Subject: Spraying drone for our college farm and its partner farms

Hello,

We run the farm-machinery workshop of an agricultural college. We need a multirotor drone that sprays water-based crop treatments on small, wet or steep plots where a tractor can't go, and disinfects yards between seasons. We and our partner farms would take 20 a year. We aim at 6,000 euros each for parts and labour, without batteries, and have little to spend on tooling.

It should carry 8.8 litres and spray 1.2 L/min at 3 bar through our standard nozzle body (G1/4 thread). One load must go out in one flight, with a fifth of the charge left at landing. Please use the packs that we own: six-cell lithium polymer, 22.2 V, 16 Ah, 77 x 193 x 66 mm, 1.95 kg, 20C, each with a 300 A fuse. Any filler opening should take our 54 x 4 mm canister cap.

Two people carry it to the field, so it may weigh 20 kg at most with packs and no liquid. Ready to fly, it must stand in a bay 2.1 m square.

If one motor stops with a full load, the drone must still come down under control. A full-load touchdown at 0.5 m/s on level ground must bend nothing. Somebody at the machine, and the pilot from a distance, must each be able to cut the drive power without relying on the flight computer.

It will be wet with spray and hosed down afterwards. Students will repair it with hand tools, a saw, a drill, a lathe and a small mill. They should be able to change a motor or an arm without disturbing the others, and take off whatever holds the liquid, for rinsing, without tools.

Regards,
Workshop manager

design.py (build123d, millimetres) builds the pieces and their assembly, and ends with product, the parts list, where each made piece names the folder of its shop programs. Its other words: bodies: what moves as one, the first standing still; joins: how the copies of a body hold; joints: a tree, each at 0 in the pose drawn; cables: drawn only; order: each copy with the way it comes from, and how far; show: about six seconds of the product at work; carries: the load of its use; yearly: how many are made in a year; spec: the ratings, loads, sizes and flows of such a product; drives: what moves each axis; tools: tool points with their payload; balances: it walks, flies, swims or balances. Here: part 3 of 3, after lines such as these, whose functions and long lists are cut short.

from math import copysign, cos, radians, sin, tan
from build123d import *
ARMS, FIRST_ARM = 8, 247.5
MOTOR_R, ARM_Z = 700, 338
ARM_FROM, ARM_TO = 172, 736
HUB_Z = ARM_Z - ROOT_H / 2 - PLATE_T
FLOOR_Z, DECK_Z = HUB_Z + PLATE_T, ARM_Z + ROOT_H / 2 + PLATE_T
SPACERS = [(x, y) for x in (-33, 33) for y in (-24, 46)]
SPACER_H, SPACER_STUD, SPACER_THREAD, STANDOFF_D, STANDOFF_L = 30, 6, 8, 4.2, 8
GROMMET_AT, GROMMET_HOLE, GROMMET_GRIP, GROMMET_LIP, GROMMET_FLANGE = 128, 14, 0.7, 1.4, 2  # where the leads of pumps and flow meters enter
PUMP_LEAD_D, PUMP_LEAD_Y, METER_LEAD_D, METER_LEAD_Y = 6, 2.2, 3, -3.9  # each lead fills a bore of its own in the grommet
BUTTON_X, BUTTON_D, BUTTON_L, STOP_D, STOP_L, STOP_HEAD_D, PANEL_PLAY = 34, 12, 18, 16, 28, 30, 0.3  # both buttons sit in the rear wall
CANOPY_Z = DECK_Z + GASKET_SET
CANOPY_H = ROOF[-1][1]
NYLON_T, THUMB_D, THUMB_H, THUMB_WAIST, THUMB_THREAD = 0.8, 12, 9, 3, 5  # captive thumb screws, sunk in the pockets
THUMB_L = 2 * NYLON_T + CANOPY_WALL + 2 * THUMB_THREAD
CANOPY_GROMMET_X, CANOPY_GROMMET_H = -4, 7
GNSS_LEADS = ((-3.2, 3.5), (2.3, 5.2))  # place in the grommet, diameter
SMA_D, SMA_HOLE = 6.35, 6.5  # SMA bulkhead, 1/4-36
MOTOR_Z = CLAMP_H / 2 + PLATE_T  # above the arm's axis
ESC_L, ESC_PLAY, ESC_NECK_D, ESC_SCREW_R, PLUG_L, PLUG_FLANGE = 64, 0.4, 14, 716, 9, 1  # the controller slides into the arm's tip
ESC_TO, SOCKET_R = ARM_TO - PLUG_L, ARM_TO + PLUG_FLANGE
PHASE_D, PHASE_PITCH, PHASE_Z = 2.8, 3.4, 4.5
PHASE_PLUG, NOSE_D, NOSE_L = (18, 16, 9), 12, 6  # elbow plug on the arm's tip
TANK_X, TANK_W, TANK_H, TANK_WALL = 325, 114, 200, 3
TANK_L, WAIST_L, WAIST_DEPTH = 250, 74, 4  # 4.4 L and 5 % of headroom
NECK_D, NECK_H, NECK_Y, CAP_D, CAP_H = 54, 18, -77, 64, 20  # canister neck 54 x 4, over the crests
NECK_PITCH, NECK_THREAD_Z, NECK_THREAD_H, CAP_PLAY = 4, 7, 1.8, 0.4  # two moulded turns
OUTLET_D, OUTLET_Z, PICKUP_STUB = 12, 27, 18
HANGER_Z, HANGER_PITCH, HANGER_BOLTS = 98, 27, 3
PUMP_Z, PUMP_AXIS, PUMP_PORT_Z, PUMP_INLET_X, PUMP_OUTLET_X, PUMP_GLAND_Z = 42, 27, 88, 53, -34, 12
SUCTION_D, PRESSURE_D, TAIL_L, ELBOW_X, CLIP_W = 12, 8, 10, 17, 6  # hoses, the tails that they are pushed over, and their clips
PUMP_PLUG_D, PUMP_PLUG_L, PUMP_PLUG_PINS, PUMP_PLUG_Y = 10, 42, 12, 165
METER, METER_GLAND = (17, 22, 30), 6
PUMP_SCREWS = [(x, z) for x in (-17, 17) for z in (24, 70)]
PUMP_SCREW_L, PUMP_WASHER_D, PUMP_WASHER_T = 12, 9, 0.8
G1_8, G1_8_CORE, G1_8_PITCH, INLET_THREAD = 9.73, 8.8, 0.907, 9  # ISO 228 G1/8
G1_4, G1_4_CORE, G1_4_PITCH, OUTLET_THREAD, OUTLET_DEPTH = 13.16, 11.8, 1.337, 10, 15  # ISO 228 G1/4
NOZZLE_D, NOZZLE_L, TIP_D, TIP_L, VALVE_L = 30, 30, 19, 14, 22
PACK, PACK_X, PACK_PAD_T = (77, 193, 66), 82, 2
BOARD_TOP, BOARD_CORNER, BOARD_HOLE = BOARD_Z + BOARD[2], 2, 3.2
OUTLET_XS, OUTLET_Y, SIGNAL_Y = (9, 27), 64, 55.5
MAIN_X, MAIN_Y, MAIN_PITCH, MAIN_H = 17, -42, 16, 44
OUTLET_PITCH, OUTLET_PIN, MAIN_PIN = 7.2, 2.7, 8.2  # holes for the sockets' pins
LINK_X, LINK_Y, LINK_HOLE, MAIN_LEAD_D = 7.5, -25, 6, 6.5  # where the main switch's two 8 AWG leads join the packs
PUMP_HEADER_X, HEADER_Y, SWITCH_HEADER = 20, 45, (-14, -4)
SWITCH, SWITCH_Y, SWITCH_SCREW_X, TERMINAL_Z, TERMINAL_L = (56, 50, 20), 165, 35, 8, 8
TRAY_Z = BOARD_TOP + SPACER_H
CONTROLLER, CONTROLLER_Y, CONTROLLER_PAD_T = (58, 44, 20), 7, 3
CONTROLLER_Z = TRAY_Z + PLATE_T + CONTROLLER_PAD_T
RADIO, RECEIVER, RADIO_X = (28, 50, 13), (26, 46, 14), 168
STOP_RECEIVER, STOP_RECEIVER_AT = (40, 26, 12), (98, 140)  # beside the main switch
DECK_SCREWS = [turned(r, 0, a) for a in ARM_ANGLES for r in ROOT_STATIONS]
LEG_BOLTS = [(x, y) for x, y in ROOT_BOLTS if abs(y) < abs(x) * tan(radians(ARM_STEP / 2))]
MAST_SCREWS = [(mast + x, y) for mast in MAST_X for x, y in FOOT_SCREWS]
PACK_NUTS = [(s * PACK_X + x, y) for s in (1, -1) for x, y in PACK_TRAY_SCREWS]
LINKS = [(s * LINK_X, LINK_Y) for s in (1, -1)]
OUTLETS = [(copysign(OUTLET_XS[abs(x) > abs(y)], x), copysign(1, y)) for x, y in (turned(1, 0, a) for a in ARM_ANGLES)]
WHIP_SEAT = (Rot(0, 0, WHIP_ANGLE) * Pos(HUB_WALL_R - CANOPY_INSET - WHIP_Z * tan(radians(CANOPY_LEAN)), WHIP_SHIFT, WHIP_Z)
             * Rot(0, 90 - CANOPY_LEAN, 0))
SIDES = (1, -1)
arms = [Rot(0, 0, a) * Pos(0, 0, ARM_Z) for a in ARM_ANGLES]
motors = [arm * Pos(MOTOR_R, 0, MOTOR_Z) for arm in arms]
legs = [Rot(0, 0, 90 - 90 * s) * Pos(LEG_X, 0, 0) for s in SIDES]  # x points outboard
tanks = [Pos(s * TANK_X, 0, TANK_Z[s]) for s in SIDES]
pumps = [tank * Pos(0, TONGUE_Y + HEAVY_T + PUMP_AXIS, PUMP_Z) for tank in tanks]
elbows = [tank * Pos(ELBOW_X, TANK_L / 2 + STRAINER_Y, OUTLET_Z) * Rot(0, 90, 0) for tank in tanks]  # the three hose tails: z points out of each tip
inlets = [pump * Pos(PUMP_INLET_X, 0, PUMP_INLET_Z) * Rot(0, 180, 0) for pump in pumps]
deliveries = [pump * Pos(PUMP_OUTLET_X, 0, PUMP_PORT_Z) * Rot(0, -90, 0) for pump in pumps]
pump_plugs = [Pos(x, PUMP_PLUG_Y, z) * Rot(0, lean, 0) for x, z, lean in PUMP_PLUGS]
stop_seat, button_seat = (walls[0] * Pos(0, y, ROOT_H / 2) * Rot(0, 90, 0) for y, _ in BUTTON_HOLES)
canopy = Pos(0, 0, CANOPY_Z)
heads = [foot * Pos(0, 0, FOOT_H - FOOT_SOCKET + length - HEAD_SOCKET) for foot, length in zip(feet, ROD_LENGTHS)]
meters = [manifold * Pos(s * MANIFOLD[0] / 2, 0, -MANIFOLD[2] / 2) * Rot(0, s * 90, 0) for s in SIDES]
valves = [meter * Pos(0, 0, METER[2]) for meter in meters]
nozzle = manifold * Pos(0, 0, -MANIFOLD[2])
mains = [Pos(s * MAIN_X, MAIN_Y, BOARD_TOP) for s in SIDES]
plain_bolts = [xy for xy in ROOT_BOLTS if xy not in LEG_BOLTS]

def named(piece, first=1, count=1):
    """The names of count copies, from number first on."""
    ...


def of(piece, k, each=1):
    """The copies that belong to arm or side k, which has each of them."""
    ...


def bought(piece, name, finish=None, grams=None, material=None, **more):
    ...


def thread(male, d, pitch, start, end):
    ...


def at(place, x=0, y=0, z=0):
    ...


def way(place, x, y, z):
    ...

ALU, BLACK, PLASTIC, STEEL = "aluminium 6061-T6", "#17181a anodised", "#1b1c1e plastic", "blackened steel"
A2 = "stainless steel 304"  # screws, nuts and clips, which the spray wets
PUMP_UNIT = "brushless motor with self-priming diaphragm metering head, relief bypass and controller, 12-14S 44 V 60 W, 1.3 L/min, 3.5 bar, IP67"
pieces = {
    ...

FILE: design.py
    **bought("Canopy screw", "captive knurled thumb screw M4", STEEL, 8, A2, threads=[thread(True, 4, 0.7, (0, 0, THUMB_THREAD - THUMB_L), (0, 0, -THUMB_L))]),
    **bought("Screw retainer", "push-on nylon retaining washer for M4 captive screws", PLASTIC, 0.1, "PA6", flexible=True),
    **bought("Small GNSS head", "GNSS receiver with compass, 5 V 0.4 W", PLASTIC, 33, "ABS"),
    **bought("Large GNSS head", "dual-band GNSS receiver with compass, 5 V 0.6 W", PLASTIC, 50, "ABS"),
    **bought("Whip antenna", "telemetry whip antenna on an SMA bulkhead elbow", PLASTIC, 12, "TPE", threads=[thread(True, SMA_D, 0.706, (0, 0, 0), (0, 0, -9))]),
    **bought("Whip nut", "SMA nut 1/4-36", "brass", None, "brass", threads=[thread(False, SMA_D, 0.706, (0, 0, 0), (0, 0, 2))]),
    **bought("Tank cap", "vented canister cap 54 x 4", "#1f8fb4 plastic", 22, "PP"),
    **bought("Tank strap", "webbing strap 20 mm with cam buckle", "white fabric", 20, "fabric", flexible=True),
    **bought("Battery strap", "hook-and-loop battery strap 25 mm", "black fabric", 8, "fabric", flexible=True),
    **bought("Outlet bush", "top-hat tank bush 9 x 12", "black rubber", 1, "rubber EPDM"),
    **bought("Tank outlet", "barbed quick coupling with shut-off valve and thumb latch", PLASTIC, 7, "PP"),
    **bought("Strainer", "quick-coupling elbow with O-ring and 50 mesh strainer in a screw-off bowl, for 12 mm hose", PLASTIC, 14, "PP"),
    **bought("Pump plug", "keyed three-pole in-line plug, IP67, 60 V 5 A", PLASTIC, 6, "PA6"),
    **bought("Flow meter", "turbine flow meter on a G1/8 swivel stud with sealing ring, 0.1 to 2.5 L/min, 10 bar, 5 V 0.05 W, pulse output", PLASTIC, 16, "acetal (POM)",
             threads=[thread(True, G1_8, G1_8_PITCH, (0, 0, 0), (0, 0, -6)), thread(False, G1_8, G1_8_PITCH, (0, 0, METER[2]), (0, 0, METER[2] - INLET_THREAD))]),
    **bought("Pump", PUMP_UNIT, PLASTIC, 298, "PA6-GF30", threads=[thread(False, 4, 0.7, (x, -PUMP_AXIS, z), (x, 8 - PUMP_AXIS, z)) for x, z in PUMP_SCREWS]),
    **bought("Pump rotor", PUMP_UNIT, "steel", 90, "steel"),
    **bought("Pump screw", f"button head socket screw M4 x {PUMP_SCREW_L} with captive washer", STEEL, material=A2,
             threads=[thread(True, 4, 0.7, (0, 0, 0), (0, 0, PUMP_WASHER_T - PUMP_SCREW_L))]),
    **bought("Suction clip", "one-ear clip 12 mm", "stainless steel", 1.5, A2),
    **bought("Pressure clip", "one-ear clip 8 mm", "stainless steel", 1, A2),
    **bought("Check valve", "push-in check valve G1/8 with sealing ring, for 8 mm hose", PLASTIC, 9, "acetal (POM)", threads=[thread(True, G1_8, G1_8_PITCH, (0, 0, 0), (0, 0, -6))]),
    **bought("Nozzle body", "spray nozzle body G1/4 with sealing ring and anti-drip diaphragm", "#f2560f plastic", 18, "PP",
             threads=[thread(True, G1_4, G1_4_PITCH, (0, 0, 0), (0, 0, 6)), thread(True, 10, 1, (0, 0, -NOZZLE_L), (0, 0, -NOZZLE_L - 6))]),
    **bought("Nozzle tip", "hollow-cone nozzle tip, 1.2 L/min at 3 bar", PLASTIC, 4, "acetal (POM)", threads=[thread(False, 10, 1, (0, 0, 0), (0, 0, -8))]),
    **bought("Battery", "lithium polymer pack 6S 22.2 V 16 Ah 20C, rated for two in series, with 300 A fuse, protection and thermistor", "#2b2f36 plastic", 1950, "PVC"),
    **bought("Outlet socket", "XT60PW-F socket, 60 A peak", "yellow plastic", 4, "PA6"), **bought("Outlet plug", "XT60H-M plug, 60 A peak", "yellow plastic", 4, "PA6"),
    **bought("Main socket", "QS8 socket, 110 A, 300 A peak", PLASTIC, 18, "PA6"), **bought("Main plug", "QS8-S anti-spark plug, 110 A, 300 A peak", PLASTIC, 24, "PA6"),
    **bought("Arm fuse", "blade fuse 35 A, 80 V, in a solder-in holder", PLASTIC, 5, "PA6"),
    **bought("Converter", "surface-mounted step-down converter, 60 V to 5 V 2 A, with fused input and a diode at its output", PLASTIC, 6, "PA6"),
    **bought("Stop receiver", "radio stop set: hand-held transmitter, and 9-32 V 0.5 W receiver with a 36 V 1 A contact that opens only on command", PLASTIC, 20, "ABS"),
    **bought("Flight controller", "flight controller with gyroscopes, accelerometers and barometer, 5 V 3 W", "#303236 plastic", 75, "aluminium"),
    **bought("Telemetry radio", "telemetry radio 5 V 1 W", PLASTIC, 24, "ABS"), **bought("Receiver", "radio control receiver 5 V 0.5 W", PLASTIC, 16, "ABS"),
    **bought("Arming button", "push button 12 mm, IP67, 24 V 2 A", PLASTIC, 5, "PA6", threads=[thread(True, BUTTON_D, 0.75, (0, 0, 0), (0, 0, -10))]),
    **bought("Button nut", "panel nut M12 x 0.75", "brass", None, "brass", threads=[thread(False, BUTTON_D, 0.75, (0, 0, 0), (0, 0, 2.5))]),
    **bought("Main switch", "solid-state main switch 85 V 300 A, with soft start, isolated 9-32 V stop loop for button and radio stop, latching receiver cut-off with 5 V feed-through, and 400 A current sensor",
             "#303236 plastic", 130, "aluminium"),
    **bought("Stop button", "latching emergency stop button 16 mm, normally closed, gold contacts, IP67, 36 V 1 A", "#c0281e plastic", 18, "PA6",
             threads=[thread(True, STOP_D, 1, (0, 0, 0), (0, 0, -10))]),
    **bought("Stop nut", "panel nut M16 x 1", "brass", None, "brass", threads=[thread(False, STOP_D, 1, (0, 0, 0), (0, 0, 3))]),
    **bought("Battery tray nut", "CLINCH M3", material=A2), **bought("Switch nut", "CLINCH M3", material=A2),
    **bought("Mast set screw", "ISO4026 M3x5", STEEL, material=A2),
    **bought("Standoff", f"STANDOFF M3x{STANDOFF_L}"),
    **bought("Root dowel", "ISO2338 3x10"), **bought("Mount dowel", "ISO2338 3x6"), **bought("Leg dowel", "ISO2338 3x6"),
    **bought("Breather nut", "ISO4035 M6", material=A2), **bought("Canopy washer", "NYLON M4", PLASTIC), **bought("Hanger nut", "ISO10511 M4", STEEL, material=A2),
}
for fastener in ("Mast nut", "Mount nut", "Tee nut"):
    pieces.update(bought(fastener, "ISO10511 M3", STEEL, material=A2))
for fastener, size in {"Root bolt": "M3x10", "Leg plate bolt": "M3x16", "Root screw": "M3x20", "Mount bolt": "M3x40", "Tee bolt": "M3x40"}.items():
    pieces.update(bought(fastener, f"ISO4762 {size}", STEEL, material=A2))
for fastener, size in {"Tray screw": "M3x8", "Motor screw": "M3x8", "Controller screw": "M3x6", "Battery tray screw": "M3x6", "Switch screw": "M3x6",
                       "Propeller screw": "M3x14", "Shaft screw": "M4x10", "Post screw": "M4x10", "Deck screw": "M4x8", "Mast screw": "M3x12",
                       "Manifold screw": "M4x10", "Socket screw": "M4x12", "Pinch screw": "M4x35", "Lock screw": "M4x40", "Hanger bolt": "M4x45"}.items():
    pieces.update(bought(fastener, f"ISO7380 {size}", STEEL, material=A2))

UP, DOWN, REAR, FRONT = [0, 0, 1], [0, 0, -1], [0, 1, 0], [0, -1, 0]
PUMPS = ("right pump", "left pump")
bodies, joints, drives, joins, order = {"frame": ["Bottom plate-1"]}, [], [], [], []


def put(copies, source=None, travel=0, **more):
    return {"put": list(copies), **({"from": source, "travel": travel} if source else {}), **more}


def group(name, *steps):
    order.append({"group": name, "steps": list(steps)})
    return ["@" + name]


# Screws in tapped metal and the breather nuts are set with thread locker; pump and manifold screws have a nylon patch instead,
# and the gasket keeps the canopy's thumb screws under load. Walls and mast feet are bedded in sealant.

# Each arm is built aside. A motor comes off by its six mount bolts and its plug, a speed controller (laid in heat paste) by its one screw;
# a whole arm lifts out of the hub once the top plate and its two root caps are off.
# The shaft screw clamps the inner rings, and carries no torque but the bearings' drag
propellers = [f"{'CW' if k % 2 else 'CCW'} propeller-{k // 2 + 1}" for k in range(ARMS)]
built_arms = []
for k, arm in enumerate(arms):
    n, out = k + 1, way(arm, 1, 0, 0)
    outer, inner, clamps, roots = of("Bearing outer ring", k, 2), of("Bearing inner ring", k, 2), of("Tube clamp", k, 6), of("Root clamp", k, 2)
    bodies[f"rotor {n}"] = [f"Motor shaft-{n}", f"Motor bell-{n}", f"Magnet ring-{n}", f"Shaft washer-{n}", f"Shaft screw-{n}", *inner,
                            f"Bearing sleeve-{n}", propellers[k], f"Propeller cap-{n}", *of("Propeller screw", k, 2)]
    joints.append({"name": f"rotor {n}", "type": "hinge", "on": "frame", "moves": f"rotor {n}", "at": at(motors[k]), "axis": DOWN if k % 2 else UP})
    # 0.043 N m/A: 22 A continuous, 33 A peak. Hover takes 32 N at 5,600 rpm and 0.7 N m; full thrust is 62 N at 7,800 rpm and 1.35 N m
    drives.append({"joint": f"rotor {n}", "by": [f"Stator-{n}", f"Magnet ring-{n}"], "rated": 0.9, "peak": 1.4, "speed": 7800 * 6, "brake": False})
    joins += [[f"Stator-{n}", f"Motor base-{n}", "glue"], [f"Magnet ring-{n}", f"Motor bell-{n}", "glue"], [f"Motor shaft-{n}", f"Motor bell-{n}", "press"],
              [outer[0], f"Motor base-{n}", "press"], [f"Phase plug-{n}", f"Speed controller-{n}", "press"],
              [f"Root seal-{n}", f"Arm tube-{n}", "press"], [f"Tube plug-{n}", f"Arm tube-{n}", "press"], [f"Lead bush-{n}", f"Arm tube-{n}", "press"],
              [f"Mount dowel-{n}", clamps[0], "press"], [f"Root dowel-{n}", roots[0], "press"]]
    bell_set = group(f"bell {n}", put([f"Motor bell-{n}"]), put([f"Magnet ring-{n}"], DOWN, 30), put([f"Motor shaft-{n}"], UP, 45))
    motor_set = group(f"motor {n}", put([f"Motor base-{n}"]), put([outer[0], inner[0]], DOWN, 15), put([f"Bearing sleeve-{n}"], UP, 30),
                      put([f"Wave washer-{n}"], UP, 15), put([outer[1], inner[1]], UP, 15),
                      put([f"Stator-{n}"], UP, 35), put(bell_set, UP, 40), put([f"Shaft washer-{n}"], DOWN, 10), put([f"Shaft screw-{n}"], DOWN, 15),
                      put([f"Motor plate-{n}"], DOWN, 10), put(of("Motor screw", k, 4), DOWN, 15))
    esc_set = group(f"controller {n}", put([f"Speed controller-{n}"]), put([f"Tube plug-{n}"], out, 20))
    built_arms.append(group(f"arm {n}", put([f"Under plate-{n}"]), put(clamps[:3], UP, 20), put([f"Mount dowel-{n}"], UP, 20), put([f"Arm tube-{n}"], UP, 30),
                            put(clamps[3:], UP, 20), put(motor_set, UP, 20), put(of("Mount bolt", k, 6), UP, 45), put(of("Mount nut", k, 6), DOWN, 10),
                            put(esc_set, out, 80), put([f"Controller screw-{n}"], DOWN, 15), put([f"Phase plug-{n}"], out, 15),
                            put([f"Root seal-{n}"], way(arm, -1, 0, 0), 70), put([f"Lead bush-{n}"], way(arm, -1, 0, 0), 10)))

# Each leg is built aside with its skid, and its socket is drawn shut before it is screwed to the hub; each cradle is built with its pump.
# To empty and rinse a tank, unlatch the strainer and open both straps: it slides off outboard with its outlet shut, and bares the pump's screws
built_legs, built_cradles, built_tanks, built_caps = [], [], [], []
for k, (s, hand) in enumerate(zip(SIDES, ("Right", "Left"))):
    n, out, inward = k + 1, [s, 0, 0], [-s, 0, 0]
    clamps, plates, ends, straps = named("Tube clamp", 6 * ARMS + 4 * k + 1, 4), of("Tee plate", k, 2), of("Skid end", k, 2), of("Tank strap", k, 2)
    bodies[PUMPS[k]] = [f"Pump rotor-{n}"]
    joints.append({"name": PUMPS[k], "type": "hinge", "on": "frame", "moves": PUMPS[k], "at": at(pumps[k]), "axis": UP})
    bodies[f"{hand.lower()} cap"] = [f"Tank cap-{n}", f"Cap seal-{n}"]
    joints.append({"name": f"{hand.lower()} cap", "type": "screw", "on": "frame", "moves": f"{hand.lower()} cap", "at": at(tanks[k], 0, NECK_Y, TANK_H), "axis": UP,
                   "pitch": NECK_PITCH, "range": [0, 900], "comes_out": True, "holds_by": [f"Cap seal-{n}", f"Tank-{n}"]})
    drives.append({"joint": PUMPS[k], "by": [f"Pump-{n}", f"Pump rotor-{n}"], "rated": 0.12, "peak": 0.16, "speed": 3500 * 6, "brake": False})
    joins += [*[[end, f"Skid tube-{n}", "press"] for end in ends], [f"Leg socket-{n}", f"Leg tube-{n}", "clamp"], [f"Leg dowel-{n}", clamps[0], "press"],
              [f"Skid bumper-{n}", f"Skid tube-{n}", "press"], [f"Tank pad-{n}", f"{hand} cradle-1", "glue"], [f"Outlet bush-{n}", f"Tank-{n}", "snap"],
              [f"Tank outlet-{n}", f"Outlet bush-{n}", "snap"], [f"Strainer-{n}", f"Tank outlet-{n}", "press"],
              *[[strap, held, "tie"] for strap in straps for held in (f"Tank-{n}", f"{hand} cradle-1")],
              [f"Battery pad-{n}", f"Battery tray-{n}", "glue"],
              *[[strap, held, "tie"] for strap in of("Battery strap", k, 2) for held in (f"Battery-{n}", f"Battery tray-{n}")],
              [f"Cap seal-{n}", f"Tank cap-{n}", "press"],
              [f"Main socket-{n}", "Power board-1", "solder"], [f"Main plug-{n}", f"Main socket-{n}", "press"], [f"Lead grommet-{n}", "Bottom plate-1", "snap"]]
    strut = group(f"strut {n}", put([f"Leg tube-{n}"]), put([f"Leg core-{n}"], DOWN, 130))
    skid = group(f"skid {n}", put([f"Skid tube-{n}"]), put([f"Skid bumper-{n}"], REAR, 340), put(of("Skid saddle", k, 2), UP, 30))
    built_legs.append(group(f"leg {n}", put(plates[:1]), put(clamps[:2], out, 20), put([f"Leg dowel-{n}"], out, 20), put(strut, out, 35), put(clamps[2:], out, 20),
                            put(skid, out, 35), put([f"Leg socket-{n}"], UP, 65), put([f"Lock screw-{n}", *of("Pinch screw", k, 2)], [1, 0, 0], 45),
                            put(plates[1:], out, 10), put(of("Tee bolt", k, 8), out, 45), put(of("Tee nut", k, 8), inward, 10),
                            put(ends[:1], way(legs[k], 0, 1, 0), 45), put(ends[1:], way(legs[k], 0, -1, 0), 45)))
    built_tanks.append(group(f"tank {n}", put([f"Tank-{n}"]), put([f"Outlet bush-{n}"], REAR, 15), put([f"Tank outlet-{n}"], REAR, 25)))
    built_caps.append(group(f"cap {n}", put([f"Tank cap-{n}"]), put([f"Cap seal-{n}"], DOWN, 22)))
    built_cradles.append(group(f"cradle {n}", put([f"{hand} cradle-1"]), put([f"Tank pad-{n}"], out, 20),
                               put([f"Pump-{n}", f"Pump rotor-{n}"], REAR, 20), put(of("Pump screw", k, 4), FRONT, 15)))

hub_walls, floor_nuts = ["Rear wall-1", *named("Side wall", 1, ARMS - 1)], named("Standoff", 1, len(SPACERS)) + named("Battery tray nut", 1, len(PACK_NUTS))
joins += [*[[insert, "Bottom plate-1", "press"] for insert in floor_nuts], *[[insert, "Top plate-1", "press"] for insert in named("Switch nut", 1, 2)],
          *[[f"Outlet socket-{n}", "Power board-1", "solder"] for n in range(1, ARMS + 1)],
          *[[part, "Power board-1", "solder"] for part in named("Arm fuse", 1, ARMS) + named("Converter", 1, 2)],
          *[[f"Outlet plug-{n}", f"Outlet socket-{n}", "press"] for n in range(1, ARMS + 1)],
          *[[wall, "Bottom plate-1", "glue"] for wall in hub_walls], *[[seal, wall, "glue"] for seal, wall in zip(named("Wall seal", 1, ARMS), hub_walls)],
          ["Canopy gasket-1", "Top plate-1", "glue"], ["Canopy grommet-1", "Canopy-1", "snap"],
          ["Small GNSS head-1", "Short mast-1", "glue"], ["Large GNSS head-1", "Long mast-1", "glue"],
          ["Controller pad-1", "Controller tray-1", "glue"], ["Flight controller-1", "Controller pad-1", "glue"],
          ["Telemetry radio-1", "Top plate-1", "glue"], ["Receiver-1", "Top plate-1", "glue"], ["Stop receiver-1", "Top plate-1", "glue"]]

spray_head = group("spray head", put(["Manifold-1"]), *[put(of(piece, k), [s, 0, 0], 15) for piece in ("Flow meter", "Check valve") for k, s in enumerate(SIDES)],
                   put(["Nozzle body-1"], DOWN, 15), put(["Nozzle tip-1"], DOWN, 15))
board_set = group("board", put(["Power board-1"]), put(named("Outlet socket", 1, ARMS) + named("Main socket", 1, 2), UP, 15),
                  put(named("Arm fuse", 1, ARMS) + named("Converter", 1, 2), UP, 15))
panel = group("panel", put(["Rear wall-1"]), put(["Stop button-1", "Arming button-1"], REAR, 35), put(["Stop nut-1", "Button nut-1"], FRONT, 30))
deck = group("deck", put(["Top plate-1"]), put(named("Switch nut", 1, 2), DOWN, 10), put(named("Canopy post", 1, 4), UP, 10), put(named("Post screw", 1, 4), DOWN, 15))
hood = group("canopy", put(["Canopy-1"]), put(["Canopy grommet-1"], UP, 10), put(named("Mast foot", 1, 2), UP, 10), put(named("Mast screw", 1, len(MAST_SCREWS)), UP, 45),
             put(["Mast plate-1"], DOWN, 10), put(named("Mast nut", 1, len(MAST_SCREWS)), DOWN, 10), put(["Short mast-1", "Long mast-1"], UP, 25),
             put(named("Mast set screw", 1, 2), REAR, 10), put(["Small GNSS head-1", "Large GNSS head-1"], UP, 15),
             put(["Whip antenna-1"], way(WHIP_SEAT, 0, 0, 1), 15), put(["Whip nut-1"], way(WHIP_SEAT, 0, 0, -1), 12),
             put(named("Canopy washer", 1, 4), UP, 30), put(named("Canopy screw", 1, 4), UP, 30), put(named("Screw retainer", 1, 4), DOWN, 15))
# The lower clamps are bolted down first, and each arm is screwed fast as it is laid in; the top plate then only has to find the walls' tapered tabs
order += [put(["Bottom plate-1"]), put(floor_nuts, DOWN, 15),
          put(named("Root clamp", 1, 2 * ARMS), UP, 20), put(named("Root bolt", 1, len(plain_bolts)), DOWN, 15),
          put(named("Leg plate", 1, 2), DOWN, 10), put(named("Leg plate bolt", 1, len(LEG_BOLTS)), DOWN, 20), put(named("Root dowel", 1, ARMS), UP, 25),
          put(spray_head, DOWN, 15), put(named("Manifold screw", 1, 2), UP, 15),
          put(named("Breather", 1, 2), DOWN, 15), put(named("Breather nut", 1, 2), UP, 10), put(named("Lead grommet", 1, 2), UP, 10)]
for k, arm_set in enumerate(built_arms):
    order += [put(arm_set, UP, 45), put(of("Root cap", k, 2), UP, 25), put(of("Root screw", k, 4), UP, 30)]
order += [put(panel, UP, 50), put(hub_walls[1:], UP, 50), put(named("Wall seal", 1, ARMS), UP, 15),
          put(deck, UP, 20), put(named("Deck screw", 1, len(DECK_SCREWS)), UP, 15),
          *[put(leg_set, DOWN, 20) for leg_set in built_legs], put(named("Socket screw", 1, 8), UP, 20)]
for k, s in enumerate(SIDES):
    order += [put(of("Saddle", k), [s, 0, 0], 15), put(built_cradles[k], [s, 0, 0], 30), put(of("Hanger bolt", k, HANGER_BOLTS), [s, 0, 0], 50),
              put(of("Hanger nut", k, HANGER_BOLTS), [-s, 0, 0], 15), put(built_tanks[k], [s, 0, 0], 120), put(of("Strainer", k), REAR, 15),
              put(of("Tank strap", k, 2), in_place="tied"), put(built_caps[k], UP, 20, lead=NECK_PITCH, at=at(tanks[k], 0, NECK_Y, TANK_H))]

# The packs are plugged in with the stop button latched, so that nothing is live until the canopy is shut
order += [put(named("Suction clip", 1, 4) + named("Pressure clip", 1, 2) + named("Pump plug", 1, 2), in_place="threaded"), put(named("Lead tie", 1, 2), in_place="tied"),
          put(board_set, UP, 50), put(named("Hub spacer", 1, 4), UP, 15),
          *[put([f"Outlet plug-{k + 1}" for k, (_, end) in enumerate(OUTLETS) if end == s], [0, s, 0], 15) for s in SIDES],
          put(["Main switch-1"], UP, 15), put(named("Switch screw", 1, 2), UP, 25), put(["Controller tray-1"], UP, 15), put(named("Tray screw", 1, 4), UP, 15),
          put(["Controller pad-1", "Telemetry radio-1", "Receiver-1", "Stop receiver-1", "Canopy gasket-1"], UP, 20), put(["Flight controller-1"], UP, 20),
          put(named("Battery tray", 1, 2), UP, 50), put(named("Battery tray screw", 1, len(PACK_NUTS)), UP, 50), put(named("Battery pad", 1, 2), UP, 50),
          put(named("Battery", 1, 2), UP, 80), put(named("Battery strap", 1, 4), in_place="tied"), put(named("Main plug", 1, 2), UP, 50), put(hood, UP, 80),
          put(propellers, UP, 15), put(named("Propeller cap", 1, ARMS), UP, 10), put(named("Propeller screw", 1, 2 * ARMS), UP, 20)]


def lead(d, finish, *corners):
    """A cable or hose along straight runs, rounded at each corner as widely as the runs allow."""
    points = [Vector(c) for c in corners]
    runs = [b - a for a, b in zip(points, points[1:])]
    turns = [0, *[tan(radians(a.get_angle(b)) / 2) for a, b in zip(runs, runs[1:])], 0]
    fits = [run.length / max(a + b, 1e-6) for run, a, b in zip(runs, turns, turns[1:])]
    through = [(points[0], runs[0])]
    for i in range(1, len(runs)):
        cut = turns[i] * min(fits[i - 1], fits[i], 12 * d)
        through += [(points[i] - runs[i - 1].normalized() * cut, runs[i - 1]), (points[i] + runs[i].normalized() * cut, runs[i])]
    through.append((points[-1], runs[-1]))
    through = [p for p, after in zip(through, through[1:]) if (p[0] - after[0]).length > 0.5] + through[-1:]
    return {"d": d, "finish": finish, "through": [["frame", [round(v, 2) for v in p], [round(v, 4) for v in run.normalized()]] for p, run in through]}


# Rails, all:
#   44.4 V, 90 A in hover and 260 A peak: two 320 A packs, each with a 300 A fuse -> 8 AWG leads -> QS8-S anti-spark plugs -> power board,
#     which joins them in series through the main switch (300 A, two 8 AWG leads). Its sensor gives the flight controller the current, to 400 A.
#   22.2 V, 45 mA, always live: lower pack -> 1 A fuse on the board -> switch harness -> stop button -> stop receiver's contact
#     -> the main switch's control input. The stop receiver is fed ahead of the button.
#   5 V, 1.1 A: two step-down converters on the power board, 2 A each, joined by their diodes
#     -> 1.5 A fuse -> harness -> flight controller -> radio, flow meters and both GNSS heads;
#     -> 0.5 A fuse -> switch harness -> through the main switch's plugs -> cut-off lead -> receiver.
# Rotor n: channel n and outlet n of the power board, behind a 35 A fuse -> XT60 and a 14 AWG silicone pair, with a signal pair beside it, inside the arm -> speed controller (40 A)
#   -> elbow plug -> three 16 AWG phase leads round the arm's tip -> stator. They have neither brake nor encoder.
# Pumps: channels 9 (right) and 10, power board, 3 A fuse each -> three-core lead with the pulse command -> plug -> the pump's own controller.
# Spray: tank -> pick-up hose -> outlet -> strainer -> pump -> check valve -> flow meter -> manifold -> nozzle. The flight controller holds each pump
#   at half the dose by its own meter, so the tanks empty together: 0.6 L/min each at 46 % speed and 3 bar, below the relief, for 7 minutes.
#   It primes one pump at a time against the open nozzle, and stops a pump whose meter shows no flow.
# Stop: the stop button opens the main switch, which takes the power from all ten drives; so do the hand-held stop, by its receiver's contact in the
#   same loop, and the transmitter's cut-off channel, by a lead of its own from the receiver. None of them passes the flight controller, and the switch
#   stays open until the button is pushed and released.
#   The arming button only enables the flight controller's outputs: the rotors start from the transmitter, once the operator stands clear.
RED, DARK, TAN = "red rubber", "black rubber", "#c9a55c plastic"
cables = []
for arm, (x, sy) in zip(arms, OUTLETS):
    sx, plug_z, phase_r = copysign(1, x), BOARD_TOP + 4.2, SOCKET_R + PHASE_PLUG[2] / 2
    beside = abs(x) == OUTLET_XS[1]  # an arm beside a pack, whose leads pass round the pack's end
    plus = -sy * OUTLET_PITCH / 2  # the front outlets are turned round, and their plus pins with them
    for d, finish, across, up in ((3.5, RED, plus, -3), (3.5, DARK, -plus, -3), (2, "white plastic", 0, 4)):
        start = ([(x + across, sy * (OUTLET_Y + 30), plug_z)] if across else [(x, sy * SIGNAL_Y, BOARD_TOP), (x, sy * SIGNAL_Y, ARM_Z + 8)])
        level = ARM_Z + (8 if not across else 1.5 * across * sx * sy / 1.8 - 2)
        middle = [(x + across, sy * (114 + 2 * up), level), (sx * 134 - across, sy * (114 + 2 * up), level)] if beside else [(x + across, sy * 116, plug_z if across else level)]
        cables.append(lead(d, finish, *start, *middle, *[at(arm, r, -across * sy, up) for r in (ARM_FROM - 22, ESC_TO - ESC_L)]))
    for y in (-PHASE_PITCH, 0, PHASE_PITCH):
        cables.append(lead(PHASE_D, DARK, at(arm, phase_r, y, PHASE_PLUG[0] - PHASE_PLUG[1] / 2), at(arm, phase_r, y, MOTOR_Z + PHASE_Z),
                           at(arm, MOTOR_R + 24, y, MOTOR_Z + PHASE_Z)))
for s, main in zip(SIDES, mains):
    for finish, e in ((RED, 1), (DARK, -1)):
        x, end, z = main.position.X + e * MAIN_PITCH / 2, s * PACK_X - e * 12, DECK_Z + 33
        cables.append(lead(MAIN_LEAD_D, finish, (x, MAIN_Y, BOARD_TOP + MAIN_H), (x, MAIN_Y, z), (x, -138 + 8 * e * s, z - 8), (end, -138 + 8 * e * s, z - 16),
                           (end, -PACK[1] / 2, z - 16)))

# The main switch's leads pass under the controller's tray
switch_y, switch_z, under_z = SWITCH_Y - SWITCH[1] / 2, DECK_Z + TERMINAL_Z, TRAY_Z - 5
cables += [
    *[lead(MAIN_LEAD_D, RED, (x, y, BOARD_TOP), (x, y, under_z), (x, 70, under_z), (x, 112, switch_z), (x, switch_y - TERMINAL_L, switch_z)) for x, y in LINKS],
    lead(3, "grey plastic", (*SWITCH_HEADER, BOARD_TOP), (*SWITCH_HEADER, under_z), (SWITCH_HEADER[0], 70, under_z), (SWITCH_HEADER[0], 100, switch_z - 4),
         (-20, 124, switch_z), (-20, switch_y, switch_z)),
    lead(3, DARK, at(stop_seat, 0, 0, -STOP_L), (0, 114, ARM_Z), (0, 114, switch_z + 8), (0, switch_y, switch_z + 8)),
    lead(2, DARK, (STOP_RECEIVER_AT[0] - STOP_RECEIVER[0] / 2, switch_y + 8, switch_z), (SWITCH[0] / 2, switch_y + 8, switch_z)),
    lead(2, DARK, (-RADIO_X - 8, RECEIVER[1] / 2, switch_z), (-RADIO_X - 8, 46, switch_z), (-138, 122, switch_z), (-90, switch_y + 8, switch_z),
         (-SWITCH[0] / 2, switch_y + 8, switch_z)),
]
# All leads enter the flight controller at its rear face, in two rows
port_y, port_z, upper_z, loop_z = CONTROLLER_Y + CONTROLLER[1] / 2, CONTROLLER_Z + 6, CONTROLLER_Z + 14, CONTROLLER_Z + 46
whip_end, roof_z = canopy * WHIP_SEAT, CANOPY_Z + CANOPY_H
(small_x, small_d), (large_x, large_d) = ((CANOPY_GROMMET_X + x, d) for x, d in GNSS_LEADS)
cables += [
    lead(5, "grey plastic", (0, HEADER_Y, BOARD_TOP), (0, HEADER_Y, port_z), (0, port_y, port_z)),
    lead(2, DARK, at(button_seat, 0, 0, -BUTTON_L), (BUTTON_X, 165, ARM_Z), (14, 140, under_z), (14, 112, under_z), (14, 66, port_z), (14, port_y, port_z)),
    *[lead(3, DARK, (s * RADIO_X, size[1] / 2, switch_z), (s * RADIO_X, 42, switch_z), (s * 134, 114, switch_z), (s * 22, 114, upper_z), (s * 22, port_y, upper_z))
      for s, size in zip(SIDES, (RADIO, RECEIVER))],
    # The canopy's three leads have slack to lift it and unplug them
    lead(2, DARK, (RADIO_X, -RADIO[1] / 2, DECK_Z + 9), (RADIO_X, -42, DECK_Z + 9), (138, -42, DECK_Z + 14), (138, 60, DECK_Z + 24), (130, 60, DECK_Z + 40),
         (134, -72, DECK_Z + 36), at(whip_end, 0, 0, -40), at(whip_end, 0, 0, -9)),
    lead(small_d, DARK, at(heads[0], 9, 0, 1), (-9, 0, 487), (small_x, 0, roof_z + 22), (small_x, 0, roof_z - 6), (small_x, 0, loop_z), (-12, 112, loop_z),
         (-48, 112, loop_z - 4), (-12, 62, upper_z), (-12, port_y, upper_z)),
    lead(large_d, DARK, at(heads[1], -1, 9, 6), (34, 9, 502), (21, 3, 462), (large_x, 0, roof_z + 16), (large_x, 0, roof_z + CANOPY_GROMMET_H),
         (large_x, 0, roof_z - 6), (large_x, 0, loop_z), (2, 112, loop_z), (56, 112, loop_z - 4), (12, 62, upper_z), (12, port_y, upper_z)),
]
# Each pump's lead loops outboard of its tank, with its plug in the loop; the left pump's pressure hose loops beside it
PUMP_Y = pumps[0].position.Y
LEAD_LOOPS = {1: [(446, 160, 222), (412, 155, 250), (300, 165, 262)], -1: [(-445, 160, 240), (-432, 150, 303), (-300, 140, 300)]}
HOSE_LOOPS = {1: [(262, PUMP_Y, 207), (262, 140, 300)], -1: [(-404, PUMP_Y - 8, 180), (-470, 146, 255), (-444, 164, 311), (-300, 158, 309), (-240, 100, 304)]}
for s, tank, pump, plug, meter, valve, elbow, inlet, delivery in zip(SIDES, tanks, pumps, pump_plugs, meters, valves, elbows, inlets, deliveries):
    run_z, pump_y, meter_y, gland = valve.position.Z, GROMMET_AT + PUMP_LEAD_Y, GROMMET_AT + METER_LEAD_Y, at(meter, 0, METER[1] / 2 + METER_GLAND, METER[2] / 2)
    cables += [
        lead(PRESSURE_D, TAN, at(tank, 0, TANK_L / 2 - PICKUP_STUB, OUTLET_Z), at(tank, 0, 92, OUTLET_Z), at(tank, 0, 66, TANK_WALL + 4.5), at(tank, 0, 52, TANK_WALL + 4.5)),
        lead(PUMP_LEAD_D, DARK, at(pump, 0, 27, PUMP_GLAND_Z), at(pump, 0, 52, PUMP_GLAND_Z), at(pump, s * 80, 46, PUMP_GLAND_Z),
             *[at(plug, 0, 0, z) for z in (-PUMP_PLUG_L, -PUMP_PLUG_L / 2, -PUMP_PLUG_PINS / 2)]),
        lead(PUMP_LEAD_D, DARK, *[at(plug, 0, 0, z) for z in (PUMP_PLUG_PINS / 2, PUMP_PLUG_L / 2, 0.7 * PUMP_PLUG_L)], *LEAD_LOOPS[s], (s * 190, 140, HUB_Z - 25),
             *[(s * GROMMET_AT, pump_y, z) for z in (HUB_Z - 25, HUB_Z - 3, FLOOR_Z + 7, DECK_Z - 9)], (s * PUMP_HEADER_X, pump_y, DECK_Z - 9),
             (s * PUMP_HEADER_X, HEADER_Y, DECK_Z - 7), (s * PUMP_HEADER_X, HEADER_Y, BOARD_TOP)),
        lead(METER_LEAD_D, DARK, gland, (gland[0], 90, run_z), (s * 100, meter_y, HUB_Z - 16),
             *[(s * GROMMET_AT, meter_y, z) for z in (HUB_Z - 16, HUB_Z - 3, FLOOR_Z + 6, DECK_Z - 7)], (s * 33, meter_y, DECK_Z - 7), (s * 33, 92, DECK_Z - 7),
             (s * 22, 60, port_z), (s * 22, port_y, port_z)),
        lead(SUCTION_D, TAN, at(elbow, 0, 0, -TAIL_L), at(elbow), at(pump, PUMP_INLET_X, 0, OUTLET_Z - PUMP_Z), at(inlet), at(inlet, 0, 0, -TAIL_L)),
        lead(PRESSURE_D, TAN, at(delivery, 0, 0, -TAIL_L), at(delivery), *HOSE_LOOPS[s], (s * 170, 60, run_z - 5), (s * 125, 0, run_z),
             at(valve, 0, 0, VALVE_L)),
    ]


def spin(turns, spraying):
    return {**{f"rotor {n}": 360 * turns for n in range(1, ARMS + 1)}, **{pump: 360 * spraying for pump in PUMPS}}


product = {
    "name": "Eight-rotor spraying drone",
    "yearly": 20,
    "pieces": pieces,
    "bodies": bodies,
    "joins": joins,
    "joints": joints,
    "drives": drives,
    "tools": [{"on": f"Tank-{k + 1}", "at": at(tank, 0, 0, TANK_H / 2), "payload_kg": 4.4} for k, tank in enumerate(tanks)],
    "balances": True,
    "cables": cables,
    "order": order,
    "show": [{"move": spin(0.5, 0), "seconds": 2}, {"move": spin(3, 2), "seconds": 4, "steady": True}],
    "carries": [{"on": [f"Tank-{n}"], "newtons": 44} for n in (1, 2)],
    "spec": {
        "grams": 17700,
        "volts": 44.4, "watts": 4000,
        "loads": [{"on": f"Motor base-{n}", "newtons": 62, "way": UP} for n in (1, 2)],  # full thrust; all eight lift 1.9 times the take-off weight
        "flows": [{"of": "water", "bar": 3.5, "in": at(valve, 0, 0, VALVE_L - 2), "out": at(nozzle, 0, 0, 0.5 - NOZZLE_L - TIP_L), "bore": 1.5} for valve in valves],
    },
}
